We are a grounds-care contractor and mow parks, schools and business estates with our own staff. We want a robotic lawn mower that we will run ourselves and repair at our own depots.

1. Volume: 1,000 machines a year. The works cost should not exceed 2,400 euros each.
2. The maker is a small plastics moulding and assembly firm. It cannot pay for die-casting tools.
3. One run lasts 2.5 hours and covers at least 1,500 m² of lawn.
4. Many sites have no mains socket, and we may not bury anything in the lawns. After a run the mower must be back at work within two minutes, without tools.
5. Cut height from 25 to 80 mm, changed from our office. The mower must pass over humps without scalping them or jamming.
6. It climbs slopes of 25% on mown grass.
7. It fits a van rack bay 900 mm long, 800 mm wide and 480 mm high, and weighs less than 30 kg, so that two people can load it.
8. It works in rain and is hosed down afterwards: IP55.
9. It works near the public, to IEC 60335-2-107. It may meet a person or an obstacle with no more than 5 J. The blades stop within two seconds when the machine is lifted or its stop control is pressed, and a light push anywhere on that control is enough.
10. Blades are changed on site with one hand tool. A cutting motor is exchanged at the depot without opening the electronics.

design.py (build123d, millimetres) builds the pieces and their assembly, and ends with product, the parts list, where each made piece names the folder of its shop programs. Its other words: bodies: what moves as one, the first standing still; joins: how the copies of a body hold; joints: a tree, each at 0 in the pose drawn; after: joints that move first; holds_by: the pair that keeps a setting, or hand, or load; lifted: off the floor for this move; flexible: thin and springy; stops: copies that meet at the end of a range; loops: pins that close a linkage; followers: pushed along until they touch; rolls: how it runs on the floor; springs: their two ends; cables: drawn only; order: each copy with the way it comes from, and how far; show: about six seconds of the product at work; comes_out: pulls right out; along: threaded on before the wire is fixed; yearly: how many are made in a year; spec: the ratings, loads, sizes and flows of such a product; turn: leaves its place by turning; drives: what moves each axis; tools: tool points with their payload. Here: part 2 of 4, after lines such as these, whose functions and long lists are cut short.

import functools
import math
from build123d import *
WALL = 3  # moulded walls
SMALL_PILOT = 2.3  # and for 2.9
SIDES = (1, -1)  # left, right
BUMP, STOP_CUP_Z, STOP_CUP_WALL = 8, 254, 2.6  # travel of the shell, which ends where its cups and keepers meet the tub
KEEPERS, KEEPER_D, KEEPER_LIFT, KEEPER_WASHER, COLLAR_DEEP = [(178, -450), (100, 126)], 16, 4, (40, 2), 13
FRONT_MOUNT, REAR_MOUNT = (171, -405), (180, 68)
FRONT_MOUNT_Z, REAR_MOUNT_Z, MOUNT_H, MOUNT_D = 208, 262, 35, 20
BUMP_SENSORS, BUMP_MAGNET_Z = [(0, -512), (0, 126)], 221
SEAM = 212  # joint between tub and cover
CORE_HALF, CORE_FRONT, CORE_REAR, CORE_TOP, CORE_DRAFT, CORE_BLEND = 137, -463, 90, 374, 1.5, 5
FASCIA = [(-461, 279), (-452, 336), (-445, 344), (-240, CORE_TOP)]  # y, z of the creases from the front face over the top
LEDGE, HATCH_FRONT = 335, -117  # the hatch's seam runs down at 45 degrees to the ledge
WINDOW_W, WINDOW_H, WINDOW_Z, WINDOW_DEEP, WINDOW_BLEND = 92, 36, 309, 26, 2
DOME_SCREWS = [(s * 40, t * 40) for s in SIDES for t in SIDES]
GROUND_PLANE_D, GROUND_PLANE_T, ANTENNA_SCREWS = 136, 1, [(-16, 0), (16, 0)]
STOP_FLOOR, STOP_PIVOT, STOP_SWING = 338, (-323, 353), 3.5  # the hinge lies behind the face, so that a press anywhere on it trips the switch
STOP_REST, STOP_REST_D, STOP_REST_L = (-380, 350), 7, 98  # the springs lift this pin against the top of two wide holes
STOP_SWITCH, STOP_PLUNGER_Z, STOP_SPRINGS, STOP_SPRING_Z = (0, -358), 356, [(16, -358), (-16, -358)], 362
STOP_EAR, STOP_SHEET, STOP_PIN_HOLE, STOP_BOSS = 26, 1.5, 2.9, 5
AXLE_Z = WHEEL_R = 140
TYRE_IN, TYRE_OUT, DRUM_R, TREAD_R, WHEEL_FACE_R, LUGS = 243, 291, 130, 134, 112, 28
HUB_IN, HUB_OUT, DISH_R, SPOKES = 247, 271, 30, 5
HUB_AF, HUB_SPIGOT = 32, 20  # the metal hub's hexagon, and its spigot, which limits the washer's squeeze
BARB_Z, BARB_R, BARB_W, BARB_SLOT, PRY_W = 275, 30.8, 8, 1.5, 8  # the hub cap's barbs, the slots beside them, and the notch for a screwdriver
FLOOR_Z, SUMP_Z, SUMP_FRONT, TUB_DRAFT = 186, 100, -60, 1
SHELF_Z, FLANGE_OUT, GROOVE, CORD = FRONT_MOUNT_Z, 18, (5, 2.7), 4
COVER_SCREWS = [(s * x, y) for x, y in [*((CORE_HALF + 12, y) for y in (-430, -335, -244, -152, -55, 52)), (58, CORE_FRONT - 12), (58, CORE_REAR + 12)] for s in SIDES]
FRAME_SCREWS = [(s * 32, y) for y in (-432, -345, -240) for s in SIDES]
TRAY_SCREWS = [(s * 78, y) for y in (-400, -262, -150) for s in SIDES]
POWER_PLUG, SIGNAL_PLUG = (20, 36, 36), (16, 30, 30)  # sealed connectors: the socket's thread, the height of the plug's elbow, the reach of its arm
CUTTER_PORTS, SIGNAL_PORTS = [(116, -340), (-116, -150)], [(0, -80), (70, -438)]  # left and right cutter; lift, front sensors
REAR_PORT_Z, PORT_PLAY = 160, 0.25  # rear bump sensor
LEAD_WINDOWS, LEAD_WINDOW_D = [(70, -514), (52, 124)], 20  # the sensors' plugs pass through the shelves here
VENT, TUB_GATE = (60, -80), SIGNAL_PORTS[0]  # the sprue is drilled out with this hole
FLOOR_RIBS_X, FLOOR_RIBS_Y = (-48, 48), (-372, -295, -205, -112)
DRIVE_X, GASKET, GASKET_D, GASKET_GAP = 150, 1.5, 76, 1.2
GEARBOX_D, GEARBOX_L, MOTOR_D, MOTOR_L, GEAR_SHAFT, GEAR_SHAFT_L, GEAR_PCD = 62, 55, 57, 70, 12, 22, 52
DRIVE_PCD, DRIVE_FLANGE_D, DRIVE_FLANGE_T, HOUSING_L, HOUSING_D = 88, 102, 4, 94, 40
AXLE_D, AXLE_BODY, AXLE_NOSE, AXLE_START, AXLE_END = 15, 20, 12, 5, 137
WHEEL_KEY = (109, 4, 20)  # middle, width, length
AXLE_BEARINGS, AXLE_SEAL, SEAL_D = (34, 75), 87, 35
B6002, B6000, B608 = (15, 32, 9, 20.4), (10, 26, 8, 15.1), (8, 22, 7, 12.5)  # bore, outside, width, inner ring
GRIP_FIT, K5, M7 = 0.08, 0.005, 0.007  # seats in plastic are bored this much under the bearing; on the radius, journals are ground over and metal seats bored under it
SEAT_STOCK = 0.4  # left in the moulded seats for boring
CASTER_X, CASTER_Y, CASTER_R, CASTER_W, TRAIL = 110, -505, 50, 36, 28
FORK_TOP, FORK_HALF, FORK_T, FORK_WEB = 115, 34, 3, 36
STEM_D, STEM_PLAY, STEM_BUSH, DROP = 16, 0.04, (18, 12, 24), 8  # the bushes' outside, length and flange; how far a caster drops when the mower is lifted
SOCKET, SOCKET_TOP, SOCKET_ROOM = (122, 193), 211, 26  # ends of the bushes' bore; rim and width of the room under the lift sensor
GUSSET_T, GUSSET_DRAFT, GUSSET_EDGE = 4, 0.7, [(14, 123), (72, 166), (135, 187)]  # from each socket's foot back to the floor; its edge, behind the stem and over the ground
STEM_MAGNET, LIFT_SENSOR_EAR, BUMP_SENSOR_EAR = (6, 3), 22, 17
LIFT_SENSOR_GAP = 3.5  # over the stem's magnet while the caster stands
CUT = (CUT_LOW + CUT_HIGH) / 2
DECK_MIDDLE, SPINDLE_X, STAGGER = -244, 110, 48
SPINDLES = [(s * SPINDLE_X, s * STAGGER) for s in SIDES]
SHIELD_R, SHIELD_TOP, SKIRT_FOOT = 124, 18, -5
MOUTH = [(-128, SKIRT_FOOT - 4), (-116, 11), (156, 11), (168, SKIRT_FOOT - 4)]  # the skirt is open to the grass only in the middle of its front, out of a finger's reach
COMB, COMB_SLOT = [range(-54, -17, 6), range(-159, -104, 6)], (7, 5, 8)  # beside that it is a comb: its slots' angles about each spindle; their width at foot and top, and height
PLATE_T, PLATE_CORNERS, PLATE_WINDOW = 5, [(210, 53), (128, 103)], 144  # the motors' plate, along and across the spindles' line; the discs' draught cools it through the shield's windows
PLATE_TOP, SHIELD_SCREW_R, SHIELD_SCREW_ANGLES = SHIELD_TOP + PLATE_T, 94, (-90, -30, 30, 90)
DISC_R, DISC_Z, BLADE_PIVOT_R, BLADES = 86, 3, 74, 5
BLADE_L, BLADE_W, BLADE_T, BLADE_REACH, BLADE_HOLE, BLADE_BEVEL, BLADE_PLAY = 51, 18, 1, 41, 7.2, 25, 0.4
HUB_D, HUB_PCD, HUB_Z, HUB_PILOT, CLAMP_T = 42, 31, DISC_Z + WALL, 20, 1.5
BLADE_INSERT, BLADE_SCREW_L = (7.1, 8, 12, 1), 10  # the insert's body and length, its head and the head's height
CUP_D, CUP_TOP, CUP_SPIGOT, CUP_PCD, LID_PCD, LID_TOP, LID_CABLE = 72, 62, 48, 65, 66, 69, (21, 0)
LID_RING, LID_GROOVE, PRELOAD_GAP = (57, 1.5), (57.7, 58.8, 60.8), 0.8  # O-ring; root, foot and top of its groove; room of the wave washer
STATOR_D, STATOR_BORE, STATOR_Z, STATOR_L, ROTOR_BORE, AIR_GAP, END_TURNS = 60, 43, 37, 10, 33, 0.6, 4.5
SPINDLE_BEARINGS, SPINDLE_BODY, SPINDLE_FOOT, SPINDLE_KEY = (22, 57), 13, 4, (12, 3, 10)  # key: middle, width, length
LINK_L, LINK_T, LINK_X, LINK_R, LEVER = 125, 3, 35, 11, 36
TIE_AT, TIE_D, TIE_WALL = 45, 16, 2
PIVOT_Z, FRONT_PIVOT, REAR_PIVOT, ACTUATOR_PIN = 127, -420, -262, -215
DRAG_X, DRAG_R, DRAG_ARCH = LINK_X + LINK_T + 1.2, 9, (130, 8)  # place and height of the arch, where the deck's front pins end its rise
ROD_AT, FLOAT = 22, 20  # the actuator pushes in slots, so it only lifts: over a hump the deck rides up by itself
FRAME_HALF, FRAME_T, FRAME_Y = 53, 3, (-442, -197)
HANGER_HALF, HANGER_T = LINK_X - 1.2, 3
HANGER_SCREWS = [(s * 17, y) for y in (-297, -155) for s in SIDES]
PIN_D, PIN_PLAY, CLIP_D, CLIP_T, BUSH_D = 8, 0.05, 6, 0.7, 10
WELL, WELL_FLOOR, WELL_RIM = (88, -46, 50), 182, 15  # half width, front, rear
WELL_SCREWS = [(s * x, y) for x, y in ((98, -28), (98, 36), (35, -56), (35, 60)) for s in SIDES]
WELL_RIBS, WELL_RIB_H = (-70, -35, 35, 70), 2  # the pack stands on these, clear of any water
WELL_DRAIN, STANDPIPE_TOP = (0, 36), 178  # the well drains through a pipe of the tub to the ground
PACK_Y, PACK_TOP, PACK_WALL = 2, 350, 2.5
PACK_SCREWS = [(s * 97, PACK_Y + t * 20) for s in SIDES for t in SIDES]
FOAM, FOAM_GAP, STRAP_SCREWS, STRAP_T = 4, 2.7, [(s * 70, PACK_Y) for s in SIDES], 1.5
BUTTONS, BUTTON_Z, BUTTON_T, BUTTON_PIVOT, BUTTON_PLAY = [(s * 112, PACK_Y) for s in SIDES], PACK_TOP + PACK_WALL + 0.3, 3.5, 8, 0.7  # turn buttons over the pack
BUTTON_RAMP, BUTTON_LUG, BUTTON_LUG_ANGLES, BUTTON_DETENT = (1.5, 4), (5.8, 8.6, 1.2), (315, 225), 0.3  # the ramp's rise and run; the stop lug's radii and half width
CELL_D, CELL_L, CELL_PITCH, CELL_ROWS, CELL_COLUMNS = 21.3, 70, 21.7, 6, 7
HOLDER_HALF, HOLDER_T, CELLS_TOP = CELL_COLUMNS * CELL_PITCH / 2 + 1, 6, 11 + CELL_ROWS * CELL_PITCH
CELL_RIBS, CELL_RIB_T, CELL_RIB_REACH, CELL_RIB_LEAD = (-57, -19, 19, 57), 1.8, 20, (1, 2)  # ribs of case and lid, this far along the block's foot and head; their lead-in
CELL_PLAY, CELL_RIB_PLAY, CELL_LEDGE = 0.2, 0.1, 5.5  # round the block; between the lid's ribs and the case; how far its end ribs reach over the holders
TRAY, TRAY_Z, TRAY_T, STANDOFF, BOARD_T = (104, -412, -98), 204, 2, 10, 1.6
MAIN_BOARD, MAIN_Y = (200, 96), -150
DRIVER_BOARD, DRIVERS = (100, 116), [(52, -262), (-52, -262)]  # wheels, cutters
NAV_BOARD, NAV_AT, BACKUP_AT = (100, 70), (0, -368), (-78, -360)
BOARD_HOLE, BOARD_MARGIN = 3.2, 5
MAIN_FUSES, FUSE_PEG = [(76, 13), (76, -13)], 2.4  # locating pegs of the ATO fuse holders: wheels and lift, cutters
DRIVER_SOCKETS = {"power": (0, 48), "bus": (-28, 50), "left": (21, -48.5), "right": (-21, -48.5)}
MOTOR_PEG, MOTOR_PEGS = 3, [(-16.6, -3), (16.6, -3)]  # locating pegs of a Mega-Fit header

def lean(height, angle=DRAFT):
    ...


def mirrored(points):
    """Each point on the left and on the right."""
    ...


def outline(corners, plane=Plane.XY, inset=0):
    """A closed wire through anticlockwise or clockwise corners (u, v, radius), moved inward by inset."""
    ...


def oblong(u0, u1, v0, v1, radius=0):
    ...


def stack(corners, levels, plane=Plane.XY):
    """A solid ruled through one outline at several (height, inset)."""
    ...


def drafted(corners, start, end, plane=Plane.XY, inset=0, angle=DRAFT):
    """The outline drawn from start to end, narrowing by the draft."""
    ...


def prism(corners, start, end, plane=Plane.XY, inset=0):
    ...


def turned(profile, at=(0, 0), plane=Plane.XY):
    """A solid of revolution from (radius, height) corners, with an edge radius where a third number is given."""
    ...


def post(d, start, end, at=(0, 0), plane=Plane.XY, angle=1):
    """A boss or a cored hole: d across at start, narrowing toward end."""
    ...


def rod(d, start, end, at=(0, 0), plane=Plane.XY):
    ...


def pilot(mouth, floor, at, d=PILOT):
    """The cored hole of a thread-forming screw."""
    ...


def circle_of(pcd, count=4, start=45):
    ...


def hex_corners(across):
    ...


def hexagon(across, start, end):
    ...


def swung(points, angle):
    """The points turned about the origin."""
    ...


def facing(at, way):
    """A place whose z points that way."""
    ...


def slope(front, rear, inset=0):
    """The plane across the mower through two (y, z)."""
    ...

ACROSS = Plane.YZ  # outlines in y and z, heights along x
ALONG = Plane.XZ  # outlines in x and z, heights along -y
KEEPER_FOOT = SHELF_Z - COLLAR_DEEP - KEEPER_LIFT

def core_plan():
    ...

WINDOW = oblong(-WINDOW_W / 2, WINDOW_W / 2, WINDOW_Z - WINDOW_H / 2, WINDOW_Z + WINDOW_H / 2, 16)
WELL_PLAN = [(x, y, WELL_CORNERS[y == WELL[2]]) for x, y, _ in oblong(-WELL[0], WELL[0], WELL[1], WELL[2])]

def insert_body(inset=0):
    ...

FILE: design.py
def make_front_insert():
    with BuildPart() as insert:
        add(insert_body().split(slope(*FASCIA[:2], WALL + 2), Keep.BOTTOM))
        for inset, front in ((-4.5, WALL), (0, 0)):  # flange and collar
            add(drafted(WINDOW, 444, 464, ALONG, inset, 0.7).split(slope(*FASCIA[:2], front), Keep.BOTTOM).split(slope(*FASCIA[:2], WALL + 2), Keep.TOP))
        add(insert_body(2.5), mode=Mode.SUBTRACT)
        mouth = insert.faces().filter_by(lambda face: face.inner_wires()).sort_by(Axis.Y)[0]
        fillet(mouth.inner_wires()[0].edges(), WINDOW_BLEND)
    return insert.part


PRY = Rot(0, 0, 270 / SPOKES)  # midway between two barbs


def wheel_pockets(inset=0):
    """Shallow fields between the spokes, and the notch for prising off the hub cap."""
    field = [(44, -9, 6), (98, -42, 9), (106, 0, 60), (98, 42, 9), (44, 9, 6)]
    notch = PRY * stack(oblong(DISH_R - 4, DISH_R + 7, -PRY_W / 2, PRY_W / 2, 2), [(TYRE_OUT + 1, -inset), (TYRE_OUT - 8 - inset, 0.3 - inset)])
    return [notch, *(Rot(0, 0, 360 * k / SPOKES) * stack(field, [(TYRE_OUT + 1, -inset), (TYRE_OUT - 7 - inset, 2 - inset)]) for k in range(SPOKES))]


def wheel_body(inset=0):
    """The wheel seen from outside, about z, with heights along the axle."""
    face, step = TYRE_OUT - 1 - inset, TYRE_OUT - 5 - inset
    with BuildPart() as body:
        add(turned([(0, TYRE_IN - inset), (DRUM_R - inset, TYRE_IN - inset), (DRUM_R - 0.7 - inset, step, 2), (WHEEL_FACE_R - inset, step), (WHEEL_FACE_R - 0.5 - inset, face), (DISH_R + 0.5 + inset, face), (DISH_R + inset, HUB_OUT - inset), (0, HUB_OUT - inset)]))
        add(wheel_pockets(inset), mode=Mode.SUBTRACT)
    return body.part


def between_ribs(solid, count=SPOKES):
    return [Rot(0, 0, 90 / SPOKES + 360 * k / count) * solid for k in range(count)]


def barb_windows():
    """The hub cap's barbs catch under the top edges of these."""
    return between_ribs(drafted(oblong(DISH_R - 1.2, DISH_R + 5, -BARB_W / 2 - 1.5, BARB_W / 2 + 1.5), HUB_OUT - WALL - 1, BARB_Z + 0.7, angle=3))


def tread_keys():
    """Ribs on the drum that drive the tyre."""
    return between_ribs(drafted(oblong(DRUM_R - 2.6, DRUM_R + 1.5, -2.5, 2.5), TYRE_IN, TYRE_OUT - 9, angle=1), 2 * SPOKES)


def make_wheel():
    with BuildPart() as wheel:
        add(wheel_body())
        add(wheel_body(WALL), mode=Mode.SUBTRACT)
        add(drafted(hex_corners(HUB_AF + 2 * WALL + 0.8), HUB_OUT - 1, HUB_IN, angle=0.6))
        ribs = [Rot(0, 0, 180 * k / SPOKES) * drafted(oblong(9, DRUM_R - 1.6, -1.1, 1.1), TYRE_OUT, HUB_IN + 3, angle=0.5) for k in range(2 * SPOKES)]
        add([*(rib & wheel_body(WALL / 2) for rib in ribs), *tread_keys()])
        add(barb_windows(), mode=Mode.SUBTRACT)
        add([drafted(hex_corners(HUB_AF), HUB_OUT - WALL, HUB_IN, angle=-0.52), rod(HUB_SPIGOT + 0.2, HUB_IN, HUB_OUT)], mode=Mode.SUBTRACT)
    return wheel.part


WHEEL_HUB_PROFILE = [(HUB_AF / 2 + 3, HUB_OUT - WALL - 1.5), (HUB_AF / 2 + 1.5, HUB_OUT - WALL), (HUB_SPIGOT / 2, HUB_OUT - WALL), (HUB_SPIGOT / 2, HUB_OUT - 0.5), (HUB_SPIGOT / 2 - 0.5, HUB_OUT)]
WHEEL_KEYWAY, WHEEL_KEY_FLOOR = AXLE_NOSE / 2 + 1.8, AXLE_NOSE / 2 - 2.5


def make_wheel_hub():
    with BuildPart() as hub:
        add(turned([(AXLE_NOSE / 2, HUB_IN), (WHEEL_HUB_PROFILE[0][0], HUB_IN), *WHEEL_HUB_PROFILE, (AXLE_NOSE / 2, HUB_OUT)]) & hexagon(HUB_AF, HUB_IN, HUB_OUT))
        add(prism(oblong(0, WHEEL_KEYWAY, -WHEEL_KEY[1] / 2, WHEEL_KEY[1] / 2), HUB_IN, HUB_OUT), mode=Mode.SUBTRACT)  # DIN 6885 keyway
    return hub.part


TYRE_MIDDLE = (TYRE_IN + TYRE_OUT) / 2


def make_tyre():
    with BuildPart() as tyre:
        add(turned([(WHEEL_FACE_R - 3, TYRE_IN), (TREAD_R - 0.4, TYRE_IN), (TREAD_R, TYRE_MIDDLE), (TREAD_R - 0.4, TYRE_OUT, 3), (WHEEL_FACE_R - 0.5, TYRE_OUT), (WHEEL_FACE_R - 0.5, TYRE_OUT - 2), (WHEEL_FACE_R - 3, TYRE_OUT - 2)]))
        add(turned([(0, TYRE_IN), (DRUM_R, TYRE_IN), (DRUM_R - 0.7, TYRE_OUT - 5, 2), (WHEEL_FACE_R, TYRE_OUT - 5), (WHEEL_FACE_R - 0.5, TYRE_OUT - 1), (0, TYRE_OUT - 1)]), mode=Mode.SUBTRACT)
        lug = [(TREAD_R - 2, -5), (WHEEL_R, -2.5), (WHEEL_R, 2.5), (TREAD_R - 2, 5)]
        for row, end in enumerate((TYRE_IN, TYRE_OUT - 3)):  # two staggered rows
            one = drafted(lug, TYRE_MIDDLE, end, angle=0.6)
            add([Rot(0, 0, 360 * (k + row / 2) / LUGS) * one for k in range(LUGS)])
        add(tread_keys(), mode=Mode.SUBTRACT)
    return tyre.part


def cap_slots():
    """They free the barbs' fingers; the wide one takes a screwdriver."""
    def slot(a, b):
        return drafted(oblong(DISH_R - 4, DISH_R + 2, a, b), TYRE_OUT - 5.5, HUB_OUT - 1, angle=-1)

    return [PRY * slot(-PRY_W / 2, PRY_W / 2), *(one for s in SIDES for one in between_ribs(slot(s * (BARB_W / 2 + 0.3), s * (BARB_W / 2 + 0.3 + BARB_SLOT))))]


def make_hub_cap():
    top, bite = TYRE_OUT - 1, BARB_R - DISH_R + 0.4
    with BuildPart() as cap:
        add(turned([(0, top), (DISH_R - 0.3, top - 1.5, 1.5), (DISH_R - 0.15, BARB_Z), (DISH_R - 0.25, HUB_OUT), (DISH_R - 1.8, HUB_OUT), (DISH_R - 2.1, top - 3.4), (0, top - 2)]))
        barb = turned([(DISH_R - 1, HUB_OUT + 0.3), (DISH_R - 0.4, HUB_OUT + 0.3), (BARB_R, BARB_Z), (DISH_R - 0.4, BARB_Z + bite), (DISH_R - 1, BARB_Z + bite)])  # its back slopes at 45 degrees
        add(between_ribs(barb & prism(oblong(0, 2 * DISH_R, -BARB_W / 2, BARB_W / 2), HUB_OUT, top)))
        add(cap_slots(), mode=Mode.SUBTRACT)
    return cap.part


def tub_body(inset=0):
    """The tub's outer form or its room: shallow over the deck, with a sump for the drives and the battery."""
    with BuildPart() as body:
        add(stack(core_plan(), [(z, inset + lean(SHELF_Z - z, TUB_DRAFT)) for z in (SUMP_Z + inset, SEAM + inset)]))
        add(prism([(-600, 50), (SUMP_FRONT + lean(FLOOR_Z - 50), 50), (SUMP_FRONT, FLOOR_Z, 5), (-600, FLOOR_Z)], -200, 200, ACROSS, -inset), mode=Mode.SUBTRACT)
    return body.part


COLLAR_BORE = KEEPER_D + 2 * (BUMP + lean(SHELF_Z - KEEPER_FOOT, 0.52))


def shelves():
    """Outline and depth of what stands out from the tub's rim: the caster shelf, the rear shelf and the four ears of the mounts."""
    (fx, fy), (rx, ry), ((kx, ky), (tx, ty)), r = FRONT_MOUNT, REAR_MOUNT, KEEPERS, 19.5
    front = [(120, ky - r), (kx + r, ky - r, r), (kx + r, ky + 8, r), (fx + 14, fy + 14, 10), (120, fy + 58)]
    rear = [(120, ry - 26), (rx + 17, ry - 17, 12), (rx + 17, ry + 17, 14), (85, ry + 17)]
    ears = [([(s * x, *rest) for x, *rest in ear], deep) for ear, deep in ((front, COLLAR_DEEP), (rear, 30)) for s in SIDES]
    nose = [(-CASTER_X - 32, CASTER_Y - 23, 20), (CASTER_X + 32, CASTER_Y - 23, 20), (CASTER_X + 32, -430), (-CASTER_X - 32, -430)]
    tail = [(-tx - r, CORE_REAR - 10), (tx + r, CORE_REAR - 10), (tx + r, ty + r, r), (-tx - r, ty + r, r)]
    return [(nose, 20), (tail, COLLAR_DEEP), *ears]


def drive_seats(holes=False):
    """On each side of the sump a ring for the gearbox and four bosses for inserts, or their holes."""
    face, root, parts = DRIVE_X - GASKET_GAP, CORE_HALF - 3, []
    for s in SIDES:
        spots = [(y, AXLE_Z + z) for y, z in circle_of(DRIVE_PCD)]
        if holes:
            parts += [post(GEARBOX_D + 1, s * face, s * (root - 6), (0, AXLE_Z), ACROSS, 0.6), *(post(6, s * face, s * (face - 11), at, ACROSS, 0.3) for at in spots)]
        else:
            parts += [post(GEARBOX_D + 8.5, s * root, s * face, (0, AXLE_Z), ACROSS), *(post(12.5, s * root, s * face, at, ACROSS) for at in spots)]
            parts += [Pos(0, 0, AXLE_Z) * Rot(a, 0, 0) * drafted(oblong(GEARBOX_D / 2 + 2, DRIVE_PCD / 2 - 4, -1.3, 1.3), s * root, s * face, ACROSS, angle=1) for a in (45, 135, 225, 315)]
    return parts


REAR_PORT = facing((0, CORE_REAR - lean(SHELF_Z - REAR_PORT_Z, TUB_DRAFT), REAR_PORT_Z), (0, 1, -lean(1, TUB_DRAFT)))
CASTER_SPOTS = mirrored([(CASTER_X, CASTER_Y)])
BUMP_SCREWS = [(x + s * BUMP_SENSOR_EAR, y) for x, y in BUMP_SENSORS for s in SIDES]
LIFT_SENSOR_SCREWS = [(x + s * LIFT_SENSOR_EAR, y) for x, y in CASTER_SPOTS for s in SIDES]


def seat_radius(bearing):
    return (bearing[1] - GRIP_FIT) / 2


def socket_gusset():
    (_, foot), (reach, _) = GUSSET_EDGE[0], GUSSET_EDGE[-1]
    web = prism([(0, foot), *GUSSET_EDGE, (reach, SHELF_Z - 1), (0, SHELF_Z - 1)], -GUSSET_T, GUSSET_T, ACROSS)
    return web & drafted(oblong(-GUSSET_T / 2, GUSSET_T / 2, -10, reach + 10), SHELF_Z, SOCKET[0], angle=GUSSET_DRAFT)


def make_tub(machined=True):
    (low, high), seat, room = SOCKET, STEM_BUSH[0] / 2, SOCKET_ROOM / 2
    with BuildPart() as tub:
        add(tub_body())
        add([stack(core_plan(), [(SHELF_Z, -FLANGE_OUT), (SHELF_Z - WALL + 0.3, 0.1 - FLANGE_OUT), (SHELF_Z - WALL, 1)]), drafted(core_plan(), SHELF_Z - 1, SEAM, inset=-GROOVE[0] - 2.2)])
        for corners, deep in shelves():
            add(drafted(corners, SHELF_Z, SHELF_Z - deep, angle=1) - drafted(corners, SHELF_Z - WALL, SHELF_Z - deep - 1, inset=2.8, angle=-1))
        add([turned([(0, SEAM - 13), (4.4, SEAM - 13), (4.6, SHELF_Z - 1), (4.4, SEAM), (0, SEAM)], at) for at in COVER_SCREWS])
        add([post(MOUNT_D + 4, SHELF_Z - 1, REAR_MOUNT_Z, at) for at in mirrored([REAR_MOUNT])])
        add([post(COLLAR_BORE + 6, SHELF_Z - 1, SHELF_Z - COLLAR_DEEP, at) for at in mirrored(KEEPERS)])
        socket = [(0, low), (seat + 3.5, low), (seat + 4.2, high - 6), (room + 2.8, high - 3), (room + 3.1, SHELF_Z), (room + 3, SOCKET_TOP), (0, SOCKET_TOP)]
        add([turned(socket, at) for at in CASTER_SPOTS])
        add([Pos(*at) * socket_gusset() for at in CASTER_SPOTS])
        add(drafted(oblong(-CASTER_X, CASTER_X, CASTER_Y + 6, CASTER_Y + 9), SHELF_Z - 1, 165, angle=0.55))
        add([post(6.4, SHELF_Z - 1, SHELF_Z - 10, at) for at in BUMP_SCREWS + LIFT_SENSOR_SCREWS])
        add([post(6.4, SHELF_Z - 1, SOCKET_TOP, at) for at in LIFT_SENSOR_SCREWS])
        add(drive_seats())
        add(tub_body(WALL), mode=Mode.SUBTRACT)
        add(post(14, STANDPIPE_TOP, SUMP_Z + 1, WELL_DRAIN, angle=-0.6))
        add([post(8, STANDPIPE_TOP, SUMP_Z, WELL_DRAIN, angle=-0.6), *(post(COLLAR_BORE, SHELF_Z, SHELF_Z - COLLAR_DEEP, at, angle=-0.6) for at in mirrored(KEEPERS))], mode=Mode.SUBTRACT)
        add([drafted(oblong(x - 1, x + 1, CORE_FRONT + 1.5, -100), FLOOR_Z + 1, FLOOR_Z + 15, angle=0.6) for x in FLOOR_RIBS_X])
        add([drafted(oblong(1.5 - CORE_HALF, CORE_HALF - 1.5, y - 1, y + 1), FLOOR_Z + 1, FLOOR_Z + 15, angle=0.6) for y in FLOOR_RIBS_Y])
        add([*(post(9, FLOOR_Z + 1, FLOOR_Z + 14, at) for at in FRAME_SCREWS), *(post(9, FLOOR_Z + 1, TRAY_Z, at) for at in TRAY_SCREWS)])
        add(drafted(core_plan(), SEAM - GROOVE[1], SEAM, inset=-GROOVE[0], angle=-1) - drafted(core_plan(), SEAM - GROOVE[1], SEAM, angle=1), mode=Mode.SUBTRACT)
        add(drive_seats(holes=True), mode=Mode.SUBTRACT)
        add([*(pilot(SEAM, SEAM - 11, at) for at in COVER_SCREWS), *(pilot(FLOOR_Z, FLOOR_Z + 11.5, at) for at in FRAME_SCREWS), *(pilot(TRAY_Z, FLOOR_Z + WALL, at) for at in TRAY_SCREWS)], mode=Mode.SUBTRACT)
        add([pilot(z, z - 8.5, at, SMALL_PILOT) for z, spots in ((SHELF_Z, BUMP_SCREWS), (SOCKET_TOP, LIFT_SENSOR_SCREWS)) for at in spots], mode=Mode.SUBTRACT)
        ports = [(12, VENT), *((POWER_PLUG[0], at) for at in CUTTER_PORTS), *((SIGNAL_PLUG[0], at) for at in SIGNAL_PORTS if machined or at != TUB_GATE)]
        add([*(rod(d + PORT_PLAY, FLOOR_Z, FLOOR_Z + WALL, at) for d, at in ports), *(rod(LEAD_WINDOW_D, SHELF_Z - WALL, SHELF_Z, at) for at in LEAD_WINDOWS)], mode=Mode.SUBTRACT)
        add([rod(6.6, SHELF_Z - WALL, SHELF_Z, at) for at in mirrored([FRONT_MOUNT])], mode=Mode.SUBTRACT)
        add([turned([(0, SHELF_Z - 4), (9, SHELF_Z - 4), (8, REAR_MOUNT_Z - WALL), (3.3, REAR_MOUNT_Z - WALL), (3.3, REAR_MOUNT_Z), (0, REAR_MOUNT_Z)], at) for at in mirrored([REAR_MOUNT])], mode=Mode.SUBTRACT)
        cored = [(0, low), (seat - 1.1, low), (seat - 0.4, high), (room, high), (room + 0.2, SOCKET_TOP), (0, SOCKET_TOP)]
        add([turned(cored, at) for at in CASTER_SPOTS], mode=Mode.SUBTRACT)
        if machined:
            add([REAR_PORT * rod(SIGNAL_PLUG[0] + PORT_PLAY, -WALL - 1, 1), *(rod(2 * seat, low, high, at) for at in CASTER_SPOTS)], mode=Mode.SUBTRACT)
    return tub.part


def cord_ring(corners, outset, floor, d):
    with BuildPart() as seal:
        path = outline(corners, Plane.XY.offset(floor + d / 2), -outset)
        with BuildSketch(Plane(path @ 0, z_dir=path % 0)):
            Circle(d / 2)
        sweep(path=path)
    return seal.part


def make_axle_housing(machined=True):
    inner, outer = AXLE_BEARINGS
    seat, wide = seat_radius(B6002), B6002[2]
    r = seat - SEAT_STOCK
    with BuildPart() as housing:
        add(turned([(0, 0), (DRIVE_FLANGE_D / 2, 0), (DRIVE_FLANGE_D / 2 - lean(DRIVE_FLANGE_T, 1), DRIVE_FLANGE_T), (HOUSING_D / 2 + 0.4, DRIVE_FLANGE_T, 1), (HOUSING_D / 2 - 0.5, HOUSING_L), (0, HOUSING_L)]))
        web = prism([(0, 1), (DRIVE_FLANGE_D / 2 - 2, 1), (DRIVE_FLANGE_D / 2 - 3, 8), (HOUSING_D / 2 + 1, 76), (0, 76)], -3, 3, Plane.XZ) & drafted(oblong(10, 60, -1.6, 1.6), 0, 80, angle=0.55)
        add([Rot(0, 0, 90 * k) * web for k in range(4)])
        add([post(10, 0, -GASKET_GAP, at, angle=3) for at in circle_of(DRIVE_PCD)])  # pads that seat on the inserts and set the gasket's squeeze
        bore = [(0, 0), (seat + 0.5, 0), (seat + 0.15, inner - 1), (r + 0.1, inner + 1), (r, inner + wide), (seat - 1, inner + wide), (seat - 1.4, outer), (r, outer), (r + 0.1, outer + wide), (seat + 0.3, AXLE_SEAL), (SEAL_D / 2 - 0.05, AXLE_SEAL), (SEAL_D / 2 + 0.05, HOUSING_L - 0.6), (SEAL_D / 2 + 0.4, HOUSING_L), (0, HOUSING_L)]
        add(turned(bore), mode=Mode.SUBTRACT)
        add([rod(5.5, -GASKET_GAP, DRIVE_FLANGE_T, at) for at in circle_of(GEAR_PCD) + circle_of(DRIVE_PCD)], mode=Mode.SUBTRACT)
        if machined:
            add([rod(2 * seat, inner - 1, inner + wide), rod(2 * seat, outer, AXLE_SEAL)], mode=Mode.SUBTRACT)
    return housing.part


GASKET_BORE = GEARBOX_D + 0.5


def make_drive_gasket():
    with BuildPart() as gasket:
        add(rod(GASKET_D, 0, GASKET))
        add(rod(GASKET_BORE, 0, GASKET), mode=Mode.SUBTRACT)
    return gasket.part


AXLE_CLIP = AXLE_BEARINGS[1] + B6002[2]
NOSE_FROM, NOSE_TO = HUB_IN - DRIVE_X, HUB_OUT - DRIVE_X - 0.5  # the nut clamps the hub against the shoulder
# Only the two bearings' seats are tight; between them the axle is relieved, and the seal's track is smaller than they are: (radius, from, to)
AXLE_LANDS = [(AXLE_D / 2 + K5, AXLE_BEARINGS[0], AXLE_BEARINGS[0] + B6002[2]), (AXLE_D / 2 - 0.05, AXLE_BEARINGS[0] + B6002[2], AXLE_BEARINGS[1]), (AXLE_D / 2 + K5, AXLE_BEARINGS[1], AXLE_CLIP), (AXLE_D / 2 - 0.025, AXLE_CLIP, NOSE_FROM - 1)]
AXLE_HEAD = [(AXLE_BODY / 2 - 0.5, AXLE_START), (AXLE_BODY / 2, AXLE_START + 0.5), (AXLE_BODY / 2, AXLE_BEARINGS[0])]
AXLE_TIP = [(AXLE_D / 2 - 0.4, NOSE_FROM), (AXLE_NOSE / 2 - 0.01, NOSE_FROM), (AXLE_NOSE / 2 - 0.01, NOSE_TO - 0.5), (AXLE_NOSE / 2 - 0.5, NOSE_TO), (5, NOSE_TO), (5, AXLE_END - 1), (4, AXLE_END)]
AXLE_SOCKET, AXLE_KEY = 22, (4, 17, GEAR_SHAFT / 2 + 1.8)  # depth; width, length and reach of the keyway
AXLE_GROOVE, STEM_GROOVE, CIRCLIP_SLOT = 14.3, 15.2, 1.1


def keyseat(key, floor):
    """A DIN 6885 keyway in a shaft along z, open toward +x."""
    middle, wide, long = key
    return prism(oblong(-wide / 2, wide / 2, middle - long / 2, middle + long / 2, wide / 2), floor, floor + wide, ACROSS)


def make_axle():
    with BuildPart() as axle:
        add(turned([(0, AXLE_START), *AXLE_HEAD, *((r, z) for r, *ends in AXLE_LANDS for z in ends), *AXLE_TIP, (0, AXLE_END)]))
        add(turned(oblong(AXLE_GROOVE / 2, AXLE_D, AXLE_CLIP, AXLE_CLIP + CIRCLIP_SLOT)), mode=Mode.SUBTRACT)  # DIN 471 groove
        add(keyseat(WHEEL_KEY, WHEEL_KEY_FLOOR), mode=Mode.SUBTRACT)
        add(rod(GEAR_SHAFT, AXLE_START, AXLE_START + AXLE_SOCKET), mode=Mode.SUBTRACT)
        add(prism(oblong(0, AXLE_KEY[2], -AXLE_KEY[0] / 2, AXLE_KEY[0] / 2), AXLE_START, AXLE_START + AXLE_KEY[1]), mode=Mode.SUBTRACT)  # DIN 6885 keyway
    return axle.part


def channel(half, thick, web, legs, holes=()):
    """Sheet bent to a U. The web lies on z = 0 between x = -half and half, with this outline; each leg, an outline in y and z, rises from a bend of radius thick."""
    root = 2 * thick
    with BuildPart() as bent:
        add(prism(web, 0, thick))
        for s in SIDES:
            for leg in legs:
                ys = [y for y, z, *_ in leg if z == root]
                bend = Pos(s * (half - root), 0, root) * turned(oblong(thick, root, -max(ys), -min(ys)), plane=Plane.XZ)
                add([bend & prism(oblong(s * (half - root), s * half, min(ys), max(ys)), 0, root), prism(leg, s * half, s * (half - thick), ACROSS)])
        add([rod(d, -1, thick + 1, at) for d, at in holes[0]] + [rod(d, -half - 1, half + 1, at, ACROSS) for d, at in holes[1]], mode=Mode.SUBTRACT)
    return bent.part


def lug(y, z, r, foot, root):
    """Corners of a leg that tapers from foot = (front, rear) to a round end about (y, z)."""
    return [(foot[0], root), (foot[1], root), (y + r, z + r, r - 0.5), (y - r, z + r, r - 0.5)]


def eared(half, thick, front, rear, spans):
    """A web that reaches the bends only along these spans, and is relieved between them."""
    wide, narrow = half - 2 * thick, half - 3.2 * thick
    left = [] if spans[0][0] == front else [(narrow, front, 3)]
    for a, b in spans:
        left += [(narrow, a)] * (a != front) + [(wide, a), (wide, b)] + [(narrow, b)] * (b != rear)
    left += [] if spans[-1][1] == rear else [(narrow, rear, 3)]
    return left + [(-x, *rest) for x, *rest in left[::-1]]


FORK_DROP = FORK_TOP - CASTER_R
FORK = (FORK_HALF, FORK_T, eared(FORK_HALF, FORK_T, -FORK_WEB / 2, FORK_WEB / 2, [(-FORK_WEB / 2, FORK_WEB / 2)]),
        [[(-FORK_WEB / 2, 2 * FORK_T), (FORK_WEB / 2, 2 * FORK_T), (FORK_WEB / 2, 18, 6), (TRAIL + 12, FORK_DROP - 8, 11), (TRAIL + 12, FORK_DROP + 12, 11), (TRAIL - 8, FORK_DROP + 12, 11), (-FORK_WEB / 2, 20, 8)]],
        ([(8.2, (0, 0))], [(8.2, (TRAIL, FORK_DROP))]))

FRAME_DROP, PIN_DROP = FLOOR_Z - PIVOT_Z, FLOOR_Z - PIVOT_Z - LEVER
FRAME = (FRAME_HALF, FRAME_T, eared(FRAME_HALF, FRAME_T, *FRAME_Y, [FRAME_Y]),
         [[(FRAME_Y[0], 2 * FRAME_T), (FRAME_Y[1], 2 * FRAME_T), (FRAME_Y[1], PIN_DROP + 13, 10), (REAR_PIVOT + 26, PIN_DROP + 13, 6), (REAR_PIVOT + 10, FRAME_DROP + 11, 10), (REAR_PIVOT - 11, FRAME_DROP + 11, 10), (REAR_PIVOT - 20, 22, 6),
           (FRONT_PIVOT + 28, 22, 6), (FRONT_PIVOT + 10, FRAME_DROP + 11, 10), (FRONT_PIVOT - 11, FRAME_DROP + 11, 10), (FRAME_Y[0], 22, 8)]],
         ([(4.6, at) for at in FRAME_SCREWS], [(PIN_D, at) for at in ((FRONT_PIVOT, FRAME_DROP), (REAR_PIVOT, FRAME_DROP), (ACTUATOR_PIN, PIN_DROP))]))

DECK_PINS = (FRONT_PIVOT + LINK_L, REAR_PIVOT + LINK_L)
HANGER_FEET = [(DECK_PINS[0] - 17, DECK_PINS[0] + 17), (DECK_PINS[1] - 17, DECK_PINS[1] + 17)]
HANGER_RISE = PIVOT_Z - CUT - PLATE_TOP
HANGER = (HANGER_HALF, HANGER_T, eared(HANGER_HALF, HANGER_T, HANGER_FEET[0][0], HANGER_FEET[1][1], HANGER_FEET),
          [lug(y, HANGER_RISE, LINK_R, foot, 2 * HANGER_T) for y, foot in zip(DECK_PINS, HANGER_FEET)],
          ([(5.5, at) for at in HANGER_SCREWS], [(PIN_D, (y, HANGER_RISE)) for y in DECK_PINS]))

STOP_EYES = [(STOP_REST_D, (STOP_REST[0], STOP_REST[1] + 1.5 - STOP_REST_D / 2 - STOP_FLOOR)), (3.25, (STOP_PIVOT[0], STOP_PIVOT[1] - STOP_FLOOR))]
STOP_FEET = [(STOP_REST[0] - 6, STOP_REST[0] + 6), (STOP_PIVOT[0] - 4, STOP_PIVOT[0] + 4)]

STOP_BRACKET = (STOP_EAR, STOP_SHEET, eared(STOP_EAR, STOP_SHEET, STOP_FEET[0][0], STOP_FEET[1][1], STOP_FEET),
                [lug(y, z, foot[1] - y, foot, 2 * STOP_SHEET) for (_, (y, z)), foot in zip(STOP_EYES, STOP_FEET)],
                ([(12.2, STOP_SWITCH), *((5.2, at) for at in STOP_SPRINGS)], STOP_EYES))


def make_caster_fork():
    return channel(*FORK)


def make_lift_frame():
    return channel(*FRAME)


def make_deck_hanger():
    return channel(*HANGER)


def make_stop_bracket():
    return channel(*STOP_BRACKET)


STEM_FOOT, STEM_CLIP, STEM_R = FORK_TOP - 15, SOCKET[1] + 1 + DROP, (STEM_D - STEM_PLAY) / 2
STEM_TOP = SOCKET_TOP - LIFT_SENSOR_GAP
STEM_PROFILE = [(3.2, STEM_FOOT), (4, STEM_FOOT + 0.8), (4, FORK_TOP), (11, FORK_TOP), (11, SOCKET[0] - 1.5), (10.5, SOCKET[0] - 1), (STEM_R, SOCKET[0] - 1), (STEM_R, STEM_TOP - 1), (STEM_R - 0.7, STEM_TOP)]


def make_caster_stem():
    with BuildPart() as stem:
        add(turned([(0, STEM_FOOT), *STEM_PROFILE, (0, STEM_TOP)]))
        add(turned(oblong(STEM_GROOVE / 2, 10, STEM_CLIP, STEM_CLIP + CIRCLIP_SLOT)), mode=Mode.SUBTRACT)  # DIN 471 groove
        add(rod(STEM_MAGNET[0] + 0.1, STEM_TOP - STEM_MAGNET[1], STEM_TOP), mode=Mode.SUBTRACT)
    return stem.part


def make_caster_wheel(machined=True):
    half, seat, deep = CASTER_W / 2, seat_radius(B608), CASTER_W / 2 - B608[2]
    r = seat - SEAT_STOCK
    side = [(CASTER_R, 0), (CASTER_R - 0.6, half - 7, 12), (CASTER_R - 2.4, half), (CASTER_R - 4, half), (CASTER_R - 4.3, 1.5, 1), (seat + 3.2, 1.5, 1), (seat + 2.9, half), (seat + 0.3, half), (r + 0.1, half - 1), (r, deep), (seat - 1, deep), (seat - 1.2, 0)]
    with BuildPart() as wheel:
        add(turned(side + [(r, -z, *rest) for r, z, *rest in side[-2:0:-1]]))
        for s in SIDES:
            add([Rot(0, 0, 60 * k) * drafted(oblong(seat + 1.5, CASTER_R - 2.5, -1, 1), 0, s * (half - 6), angle=0.7) for k in range(6)])
        if machined:
            add([rod(2 * seat, s * deep, s * half) for s in SIDES], mode=Mode.SUBTRACT)
    return wheel.part


CRANK_WAIST = TIE_D / 2 + 5
CRANK_PLAN = [(-LINK_R, -LINK_R, LINK_R - 0.5), (TIE_AT, -CRANK_WAIST, 80), (LINK_L + LINK_R, -LINK_R, LINK_R - 0.5), (LINK_L + LINK_R, LINK_R, LINK_R - 0.5), (TIE_AT, CRANK_WAIST), (17, CRANK_WAIST, 8),
              (LINK_R - 2, LEVER + LINK_R, LINK_R - 1), (-LINK_R, LEVER + LINK_R, LINK_R - 1)]
CRANK_HOLES = [*((BUSH_D, at) for at in ((0, 0), (LINK_L, 0), (0, LEVER))), (TIE_D + 0.2, (TIE_AT, 0))]


def make_lift_crank():
    return plate(CRANK_PLAN, LINK_T, CRANK_HOLES)


TIE_HALF = LINK_X + LINK_T


def make_link_tie():
    with BuildPart() as tube:
        add(turned(oblong(TIE_D / 2 - TIE_WALL, TIE_D / 2, -TIE_HALF, TIE_HALF)))
    return tube.part


DRAG_L = REAR_PIVOT - FRONT_PIVOT
DRAG_HOLES = [(PIN_D, (0, 0)), (PIN_D, (DRAG_L, 0))]
DRAG_SLOT = oblong(ROD_AT - PIN_D / 2, ROD_AT + FLOAT + PIN_D / 2, -PIN_D / 2 - 0.1, PIN_D / 2 + 0.1, PIN_D / 2)


def drag_plan():
    r, (middle, rise) = DRAG_R, DRAG_ARCH
    under = [(middle - 14, -r, 3), (middle - 7, rise, 4), (middle + 7, rise, 4), (middle + 14, -r, 3)]
    top = [(middle + 23, r, 3), (middle + 14, rise + 10, 8), (middle - 14, rise + 10, 8), (middle - 23, r, 8)]
    return [(-r, -r, r - 0.5), *under, (DRAG_L + r, -r, r - 0.5), (DRAG_L + r, r, r - 0.5), *top, (-r, r, r - 0.5)]


def make_drag_link():
    with BuildPart() as link:
        add(prism(drag_plan(), 0, LINK_T))
        add([prism(DRAG_SLOT, 0, LINK_T), *(rod(d, 0, LINK_T, at) for d, at in DRAG_HOLES)], mode=Mode.SUBTRACT)
    return link.part


# Pins of the lift: the distance between their two E-clips
PIVOT_SPAN, LINK_SPAN, ROD_SPAN = (2 * half + 0.4 for half in (FRAME_HALF, LINK_X + LINK_T, DRAG_X + LINK_T))
DECK_PIN_SPAN = LINK_X + LINK_T - HANGER_HALF + HANGER_T + 0.4  # the same pins join the levers to the drag links
PIN_END, CLIP_SLOT = 2.8, 0.8


def pin_profile(span):
    r, end = (PIN_D - PIN_PLAY) / 2, span / 2 + PIN_END
    return [(r - 0.6, -end), (r, 0.6 - end), (r, end - 0.6), (r - 0.6, end)]


def clipped_pin(span):
    with BuildPart() as pin:
        add(turned([(0, -span / 2 - PIN_END), *pin_profile(span), (0, span / 2 + PIN_END)]))
        add([turned(oblong(CLIP_D / 2, PIN_D, s * span / 2, s * (span / 2 + CLIP_SLOT))) for s in SIDES], mode=Mode.SUBTRACT)  # DIN 6799 grooves
    return pin.part


def make_pivot_shaft():
    return clipped_pin(PIVOT_SPAN)


def make_link_pin():
    return clipped_pin(LINK_SPAN)


def make_rod_pin():
    return clipped_pin(ROD_SPAN)


def make_deck_pin():
    return clipped_pin(DECK_PIN_SPAN)


DECK_TURN = math.degrees(math.atan2(STAGGER, SPINDLE_X))
SHIELD_SCREWS = [(x + s * u, y + s * v) for (x, y), s in zip(SPINDLES, SIDES) for a in SHIELD_SCREW_ANGLES for u, v in swung([(SHIELD_SCREW_R, 0)], DECK_TURN + a)]
HANGER_BOLTS = [(x, y - DECK_MIDDLE) for x, y in HANGER_SCREWS]


def deck_body(inset=0):
    long = math.hypot(SPINDLE_X, STAGGER) + SHIELD_R
    levels = [(SKIRT_FOOT - inset, inset), (SHIELD_TOP - 4 - 0.4 * inset, inset + 0.5), (SHIELD_TOP - inset, 0.4 * inset + 4.5)]
    return Rot(0, 0, DECK_TURN) * stack(oblong(-long, long, -SHIELD_R, SHIELD_R, SHIELD_R - 1), levels)


def deck_mouth():
    return prism(MOUTH, -100, 300, ALONG) & prism([(-260, -60), (260, 20), (260, -300), (-260, -300)], -20, SHIELD_TOP)


def comb_slots():
    foot, top, high = COMB_SLOT
    slot = prism([(-foot / 2, SKIRT_FOOT - 1), (foot / 2, SKIRT_FOOT - 1), (top / 2, high), (-top / 2, high)], SHIELD_R - 6, SHIELD_R + 2, ACROSS)
    return [Pos(*at) * Rot(0, 0, a) * slot for at, angles in zip(SPINDLES, COMB) for a in angles]


def make_deck():
    under = SHIELD_TOP - WALL
    with BuildPart() as deck:
        add(deck_body())
        add([deck_body(WALL), deck_mouth(), *comb_slots()], mode=Mode.SUBTRACT)
        add([post(9, under + 1, SHIELD_TOP - 11, at) for at in SHIELD_SCREWS])
        add([pilot(SHIELD_TOP, SHIELD_TOP - 9, at) for at in SHIELD_SCREWS], mode=Mode.SUBTRACT)
        add([*(rod(PLATE_WINDOW, under, SHIELD_TOP, at) for at in SPINDLES), *(rod(12, under, SHIELD_TOP, at) for at in HANGER_BOLTS)], mode=Mode.SUBTRACT)
    return deck.part


PLATE_HALF = [(u, -v, 12) for u, v in PLATE_CORNERS[::-1]] + [(u, v, 12) for u, v in PLATE_CORNERS]
PLATE_PLAN = swung(PLATE_HALF, DECK_TURN) + swung(PLATE_HALF, DECK_TURN + 180)
PLATE_HOLES = [*((CUP_SPIGOT + 0.1, at) for at in SPINDLES), *((4.5, (x + u, y + v)) for x, y in SPINDLES for u, v in circle_of(CUP_PCD)), *((4.5, at) for at in SHIELD_SCREWS), *((5.5, at) for at in HANGER_BOLTS)]


def make_motor_plate():
    return plate(PLATE_PLAN, PLATE_T, PLATE_HOLES)


BLADE_PIVOTS = circle_of(2 * BLADE_PIVOT_R, BLADES, 0)
HUB_SCREWS = circle_of(HUB_PCD, 3, 60)


def make_disc():
    top, foot = DISC_Z + WALL, BLADE_T + BLADE_PLAY + BLADE_INSERT[3]
    with BuildPart() as disc:
        add(turned([(HUB_PILOT / 2 + 0.1, DISC_Z), (DISC_R, DISC_Z), (DISC_R - 0.2, top + 5), (DISC_R - 2.6, top + 5), (DISC_R - 2.8, top), (HUB_PILOT / 2 + 0.1, top)]))
        add([post(14, DISC_Z, end, at) for at in BLADE_PIVOTS for end in (foot, top + 5)])
        add([Rot(0, 0, 36 + 72 * k) * drafted(oblong(CUP_SPIGOT / 2 + 7, DISC_R - 1, -1, 1), top - 1, top + 5, angle=1) for k in range(BLADES)])
        add([*(rod(BLADE_INSERT[0] - GRIP_FIT, foot, top + 5, at) for at in BLADE_PIVOTS), *(rod(4.5, DISC_Z, top, at) for at in HUB_SCREWS)], mode=Mode.SUBTRACT)
    return disc.part


BLADE_PLAN = oblong(BLADE_REACH - BLADE_L, BLADE_REACH, -BLADE_W / 2, BLADE_W / 2, 2)


def make_blade():
    run = BLADE_T / math.tan(math.radians(BLADE_BEVEL))
    with BuildPart() as blade:
        add(prism(BLADE_PLAN, 0, BLADE_T))
        add([prism([(s * BLADE_W / 2, 0), (s * BLADE_W / 2, BLADE_T), (s * (BLADE_W / 2 - run), BLADE_T)], -BLADE_L, BLADE_L, ACROSS) for s in SIDES], mode=Mode.SUBTRACT)
        add(rod(BLADE_HOLE, 0, BLADE_T), mode=Mode.SUBTRACT)
    return blade.part


HUB_PROFILE = [(HUB_PILOT / 2 - 0.5, DISC_Z), (HUB_PILOT / 2, DISC_Z + 0.5), (HUB_PILOT / 2, HUB_Z), (HUB_D / 2, HUB_Z), (HUB_D / 2, HUB_Z + 7.5), (HUB_D / 2 - 0.5, HUB_Z + 8), (10, HUB_Z + 8), (10, SPINDLE_BEARINGS[0] - 2), (7.2, SPINDLE_BEARINGS[0] - 2), (7.2, SPINDLE_BEARINGS[0])]
HUB_KEYWAY = B6000[0] / 2 + 1.4


def make_disc_hub():
    with BuildPart() as hub:
        add(turned([(B6000[0] / 2, DISC_Z), *HUB_PROFILE, (B6000[0] / 2, SPINDLE_BEARINGS[0])]))
        add(prism(oblong(0, HUB_KEYWAY, -SPINDLE_KEY[1] / 2, SPINDLE_KEY[1] / 2), 0, SPINDLE_BEARINGS[0]), mode=Mode.SUBTRACT)  # DIN 6885 keyway
        add([rod(4, HUB_Z, HUB_Z + 8, at) for at in HUB_SCREWS], mode=Mode.SUBTRACT)
    return hub.part


CUP_FOOT, CUP_FLOOR = HUB_Z + 3, SPINDLE_BEARINGS[0] + B6000[2]  # the spigot runs on down round the hub, as a labyrinth against wrapped grass
CUP_PROFILE = [(CUP_SPIGOT / 2 - 0.6, CUP_FOOT), (CUP_SPIGOT / 2 - 0.1, CUP_FOOT + 0.5), (CUP_SPIGOT / 2 - 0.1, PLATE_TOP), (CUP_D / 2 - 0.5, PLATE_TOP), (CUP_D / 2, PLATE_TOP + 0.5), (CUP_D / 2, CUP_TOP)]
CUP_SKIRT = [(HUB_D / 2 + 1, CUP_FOOT), (HUB_D / 2 + 1, HUB_Z + 11), (10.5, HUB_Z + 11)]
CUP_BORE = [(10.5, SPINDLE_BEARINGS[0]), (B6000[1] / 2 - M7, SPINDLE_BEARINGS[0]), (B6000[1] / 2 - M7, CUP_FLOOR - 0.5), (B6000[1] / 2 + 0.5, CUP_FLOOR), (STATOR_D / 2 - 1.2, CUP_FLOOR), (STATOR_D / 2 - 1.2, STATOR_Z), (STATOR_D / 2 + 0.025, STATOR_Z), (STATOR_D / 2 + 0.025, CUP_TOP - 0.5), (STATOR_D / 2 + 0.5, CUP_TOP)]
LID_HOLES = circle_of(LID_PCD)
CUP_TAPPED, LID_TAPPED, SPINDLE_TAPPED = 12, 11, 13  # depths of the blind holes


def make_motor_cup():
    with BuildPart() as cup:
        add(turned(CUP_PROFILE + (CUP_SKIRT + CUP_BORE)[::-1]))
        add([*(rod(4, PLATE_TOP, PLATE_TOP + CUP_TAPPED, at) for at in circle_of(CUP_PCD)), *(rod(3, CUP_TOP, CUP_TOP - LID_TAPPED, at) for at in LID_HOLES)], mode=Mode.SUBTRACT)
    return cup.part


LID_FOOT = SPINDLE_BEARINGS[1]
LID_SEAT = LID_FOOT + B6000[2] + PRELOAD_GAP
LID_PROFILE = [(STATOR_D / 2 - 0.5, LID_FOOT), (STATOR_D / 2, LID_FOOT + 0.5), (STATOR_D / 2, CUP_TOP), (CUP_D / 2, CUP_TOP), (CUP_D / 2, LID_TOP - 0.5), (CUP_D / 2 - 0.5, LID_TOP)]
LID_BORE = [(B6000[1] / 2 + 0.5, LID_FOOT), (B6000[1] / 2 + 0.01, LID_FOOT + 0.5), (B6000[1] / 2 + 0.01, LID_SEAT), (10, LID_SEAT), (10, LID_SEAT + 0.7)]


def make_motor_lid():
    with BuildPart() as lid:
        add(turned([*LID_PROFILE, (0, LID_TOP), (0, LID_BORE[-1][1]), *LID_BORE[::-1]]))
        add(turned(oblong(LID_GROOVE[0] / 2, STATOR_D / 2, *LID_GROOVE[1:])), mode=Mode.SUBTRACT)
        add([rod(12, LID_FOOT, LID_TOP, LID_CABLE), *(rod(3.4, CUP_TOP, LID_TOP, at) for at in LID_HOLES)], mode=Mode.SUBTRACT)
    return lid.part


SPINDLE_TOP = SPINDLE_BEARINGS[1] + B6000[2]
SPINDLE_PROFILE = [(4.5, SPINDLE_FOOT), (4.99, SPINDLE_FOOT + 0.5), (4.99, CUP_FLOOR), (SPINDLE_BODY / 2, CUP_FLOOR), (SPINDLE_BODY / 2, SPINDLE_BEARINGS[1] - 1), (SPINDLE_BODY / 2 - 0.4, SPINDLE_BEARINGS[1]), (5 + K5, SPINDLE_BEARINGS[1]), (5 + K5, SPINDLE_TOP - 0.5), (4.5, SPINDLE_TOP)]
KEY_FLOOR = B6000[0] / 2 - 1.8


def make_cutter_shaft():
    with BuildPart() as shaft:
        add(turned([(0, SPINDLE_FOOT), *SPINDLE_PROFILE, (0, SPINDLE_TOP)]))  # knurled under the rotor's sleeve
        add([keyseat(SPINDLE_KEY, KEY_FLOOR), rod(4, SPINDLE_FOOT, SPINDLE_FOOT + SPINDLE_TAPPED)], mode=Mode.SUBTRACT)
    return shaft.part


SLEEVE_FOOT, SLEEVE_TOP, SLEEVE_BORE = STATOR_Z - 4, STATOR_Z + STATOR_L + 2, SPINDLE_BODY - 0.03
SLEEVE_PROFILE = [(ROTOR_BORE / 2 + 1, SLEEVE_FOOT), (ROTOR_BORE / 2 + 1, STATOR_Z - 2), (ROTOR_BORE / 2 - 0.015, STATOR_Z - 2), (ROTOR_BORE / 2 - 0.015, SLEEVE_TOP - 0.5), (ROTOR_BORE / 2 - 0.5, SLEEVE_TOP)]


def make_rotor_sleeve():
    with BuildPart() as sleeve:
        add(turned([(SLEEVE_BORE / 2, SLEEVE_FOOT), *SLEEVE_PROFILE, (SLEEVE_BORE / 2, SLEEVE_TOP)]))
    return sleeve.part


PLUG, PLUG_SEAT, PLUG_SCREWS = (30, 14), WELL_FLOOR - 7, [(-21, PACK_Y), (21, PACK_Y)]  # the blade connector between well and pack
PLUG_BLADES, PLUG_PINS = (-7.5, -2.5, 2.5, 7.5), (-12, 12)  # the tapered pins lead, and draw the pack in from 1.8 aside
PACK_FOOT = WELL_FLOOR + 2.5 + WELL_RIB_H
CELLS_FOOT = PACK_FOOT + PACK_WALL
WELL_TOP = PACK_TOP - PACK_WALL - FOAM_GAP


def plug_window():
    return oblong(-PLUG[0] / 2, PLUG[0] / 2, PACK_Y - PLUG[1] / 2, PACK_Y + PLUG[1] / 2, 2)


def well_body(inset=0):
    return stack(WELL_PLAN, [(z, inset - 2.5 + lean(LEDGE - z, 1)) for z in (WELL_FLOOR + inset, WELL_TOP + 1 if inset else LEDGE + WALL)])


def make_battery_well():
    with BuildPart() as well:
        add([well_body(), drafted(WELL_PLAN, LEDGE + WALL, LEDGE, inset=-WELL_RIM), drafted(WELL_PLAN, LEDGE + WALL, WELL_TOP, inset=-2.8)])
        add(well_body(2.5), mode=Mode.SUBTRACT)
        add([post(6.4, WELL_FLOOR + 1, PLUG_SEAT, at) for at in PLUG_SCREWS])
        add([drafted(oblong(x - 1, x + 1, PACK_Y - 36, PACK_Y + 36), WELL_FLOOR + 1, PACK_FOOT) for x in WELL_RIBS])
        add(rod(6, WELL_FLOOR, WELL_FLOOR + 3, WELL_DRAIN), mode=Mode.SUBTRACT)
        add([prism(plug_window(), WELL_FLOOR, WELL_FLOOR + 3), *(pilot(PLUG_SEAT, WELL_FLOOR + 1.2, at, SMALL_PILOT) for at in PLUG_SCREWS)], mode=Mode.SUBTRACT)
        add([rod(4.6, LEDGE, LEDGE + WALL, at) for at in WELL_SCREWS], mode=Mode.SUBTRACT)
    return well.part


PACK_RIM = oblong(-WELL[0] - 13, WELL[0] + 13, WELL[1] - 5, WELL[2] + 5, 8)


def pack_body(inset=0):
    return stack(WELL_PLAN, [(z, inset + 0.6 + lean(LEDGE - z, 1)) for z in (PACK_FOOT + inset, PACK_TOP + inset)])


def cell_ribs(root, seat, room, ledge=0):
    """Ribs that fill the room between the cells' holders and the case's walls. They stand on the floor or hang from the lid at root; the block ends at seat."""
    way, (flare, run), half = math.copysign(1, (PACK_FOOT + PACK_TOP) / 2 - seat), CELL_RIB_LEAD, CELL_RIB_T / 2
    tip, end, side = seat + way * CELL_RIB_REACH, HOLDER_HALF + CELL_PLAY, (CELL_L + HOLDER_T) / 2 + CELL_PLAY
    plans = [oblong(x - half, x + half, s * (side - flare), s * WELL[2]) for x in CELL_RIBS for s in SIDES]
    plans += [oblong(s * (end - flare - ledge), s * WELL[0], t * CELL_L / 2 - half, t * CELL_L / 2 + half) for s in SIDES for t in SIDES]
    pocket = stack(oblong(-end, end, -side, side), [(seat, 0), (tip - way * run, -lean(CELL_RIB_REACH - run, 0.55)), (tip, -flare)])
    if ledge:
        pocket += drafted(oblong(ledge - end, end - ledge, -side, side), seat, root, angle=0.55)
    return [Pos(0, PACK_Y) * (drafted(plan, root, tip, angle=0.55) - pocket) & room for plan in plans]


def make_pack_case():
    with BuildPart() as case:
        add([pack_body(), drafted(PACK_RIM, PACK_TOP, PACK_TOP - PACK_WALL)])
        add([post(6.4, PACK_TOP - 1, PACK_TOP - 10, at) for at in PACK_SCREWS])
        add(pack_body(PACK_WALL), mode=Mode.SUBTRACT)
        add(cell_ribs(CELLS_FOOT, CELLS_FOOT, pack_body(PACK_WALL / 2)))
        add([prism(plug_window(), PACK_FOOT, PACK_FOOT + 3), *(pilot(PACK_TOP, PACK_TOP - 8.5, at, SMALL_PILOT) for at in PACK_SCREWS)], mode=Mode.SUBTRACT)
    return case.part


def make_pack_lid():
    with BuildPart() as lid:
        add([drafted(PACK_RIM, PACK_TOP, PACK_TOP + PACK_WALL), *(post(9, PACK_TOP + 1, PACK_TOP - 10.5, at) for at in STRAP_SCREWS)])
        add(cell_ribs(PACK_TOP, CELLS_FOOT + CELLS_TOP + CELL_PLAY, pack_body(PACK_WALL + CELL_RIB_PLAY), CELL_LEDGE))
        add([*(pilot(PACK_TOP + PACK_WALL, PACK_TOP - 9, at) for at in STRAP_SCREWS), *(rod(3.2, PACK_TOP, PACK_TOP + PACK_WALL, at) for at in PACK_SCREWS)], mode=Mode.SUBTRACT)
    return lid.part


BUTTON_R, BUTTON_REACH = 9, 20


def make_turn_button():
    plan, (rise, run), (inner, _, half) = oblong(-BUTTON_R, BUTTON_REACH, -BUTTON_R, BUTTON_R, 8.5), BUTTON_RAMP, BUTTON_LUG
    apex, pip = half * math.sqrt(2), BUTTON_DETENT + 0.2
    with BuildPart() as button:
        add([drafted(plan, rise, BUTTON_T), stack(plan, [(rise, 0), (0, run)]), post(2 * BUTTON_R - 0.4, rise, 0)])  # the ramp rides up onto the pack's lid
        add(drafted(oblong(BUTTON_R + 0.5, BUTTON_REACH - 1, -1.3, 1.3, 1), BUTTON_T, BUTTON_T + 7))  # fin for the fingers
        add(prism([(apex, 0), (apex - 12, 12), (apex - 12, -12)], 0, rise) - rod(2 * inner - 0.8, 0, rise), mode=Mode.SUBTRACT)  # the lug's track
        for s in SIDES:  # at each end of it the lug clicks over a pip
            ridge = [(s * (half + 0.6), rise - pip), *((s * (half + 0.6) + t * 1.7 * pip, rise) for t in SIDES)]
            add(Rot(0, 0, 180 - s * 45) * prism(ridge, inner - 1, BUTTON_R - 0.8, ACROSS))
        add(post(BUTTON_PIVOT + 0.4, 0, BUTTON_T, angle=0.6), mode=Mode.SUBTRACT)
    return button.part


def board_holes(size):
    return [(s * (size[0] / 2 - BOARD_MARGIN), t * (size[1] / 2 - BOARD_MARGIN)) for s in SIDES for t in SIDES]


BOARD_PLACES = [(MAIN_BOARD, (0, MAIN_Y)), *((DRIVER_BOARD, at) for at in DRIVERS), (NAV_BOARD, NAV_AT)]
MAIN_HOLES = board_holes(MAIN_BOARD) + [(0, t * (MAIN_BOARD[1] / 2 - BOARD_MARGIN)) for t in SIDES]
STANDOFFS = [(x + u, y + v) for size, (x, y) in BOARD_PLACES for u, v in (MAIN_HOLES if size == MAIN_BOARD else board_holes(size))]
TRAY_PLAN, TRAY_HOLES = oblong(-TRAY[0], TRAY[0], TRAY[1], TRAY[2], 6), [*((4.2, at) for at in STANDOFFS), *((4.6, at) for at in TRAY_SCREWS)]
GROUND_HOLES = [(8, (0, 0)), *((4.6, at) for at in DOME_SCREWS), *((3.4, at) for at in ANTENNA_SCREWS)]


def plate(corners, thick, holes):
    with BuildPart() as flat:
        add(prism(corners, 0, thick))
        add([rod(d, 0, thick, at) for d, at in holes], mode=Mode.SUBTRACT)
    return flat.part


def make_board_tray():
    return plate(TRAY_PLAN, TRAY_T, TRAY_HOLES)


CLAMP_HOLES = [(4.5, at) for at in [(0, 0), *HUB_SCREWS]]


def make_clamp_plate():
    with BuildPart() as clamp:
        add(rod(HUB_D + 4, 0, CLAMP_T))
        add([rod(d, 0, CLAMP_T, at) for d, at in CLAMP_HOLES], mode=Mode.SUBTRACT)
    return clamp.part


def make_ground_plane():
    with BuildPart() as plane:
        add(rod(GROUND_PLANE_D, 0, GROUND_PLANE_T))
        add([rod(d, 0, GROUND_PLANE_T, at) for d, at in GROUND_HOLES], mode=Mode.SUBTRACT)
    return plane.part


def centred(size, radius=0):
    return oblong(-size[0] / 2, size[0] / 2, -size[1] / 2, size[1] / 2, radius)


def make_main_board():
    return plate(centred(MAIN_BOARD), BOARD_T, [*((FUSE_PEG, at) for at in MAIN_FUSES), *((BOARD_HOLE, at) for at in MAIN_HOLES)])


def make_driver_board():
    pegs = [(MOTOR_PEG, (x + u, y + v)) for x, y in (DRIVER_SOCKETS["left"], DRIVER_SOCKETS["right"]) for u, v in MOTOR_PEGS]
    return plate(centred(DRIVER_BOARD), BOARD_T, pegs + [(BOARD_HOLE, at) for at in board_holes(DRIVER_BOARD)])
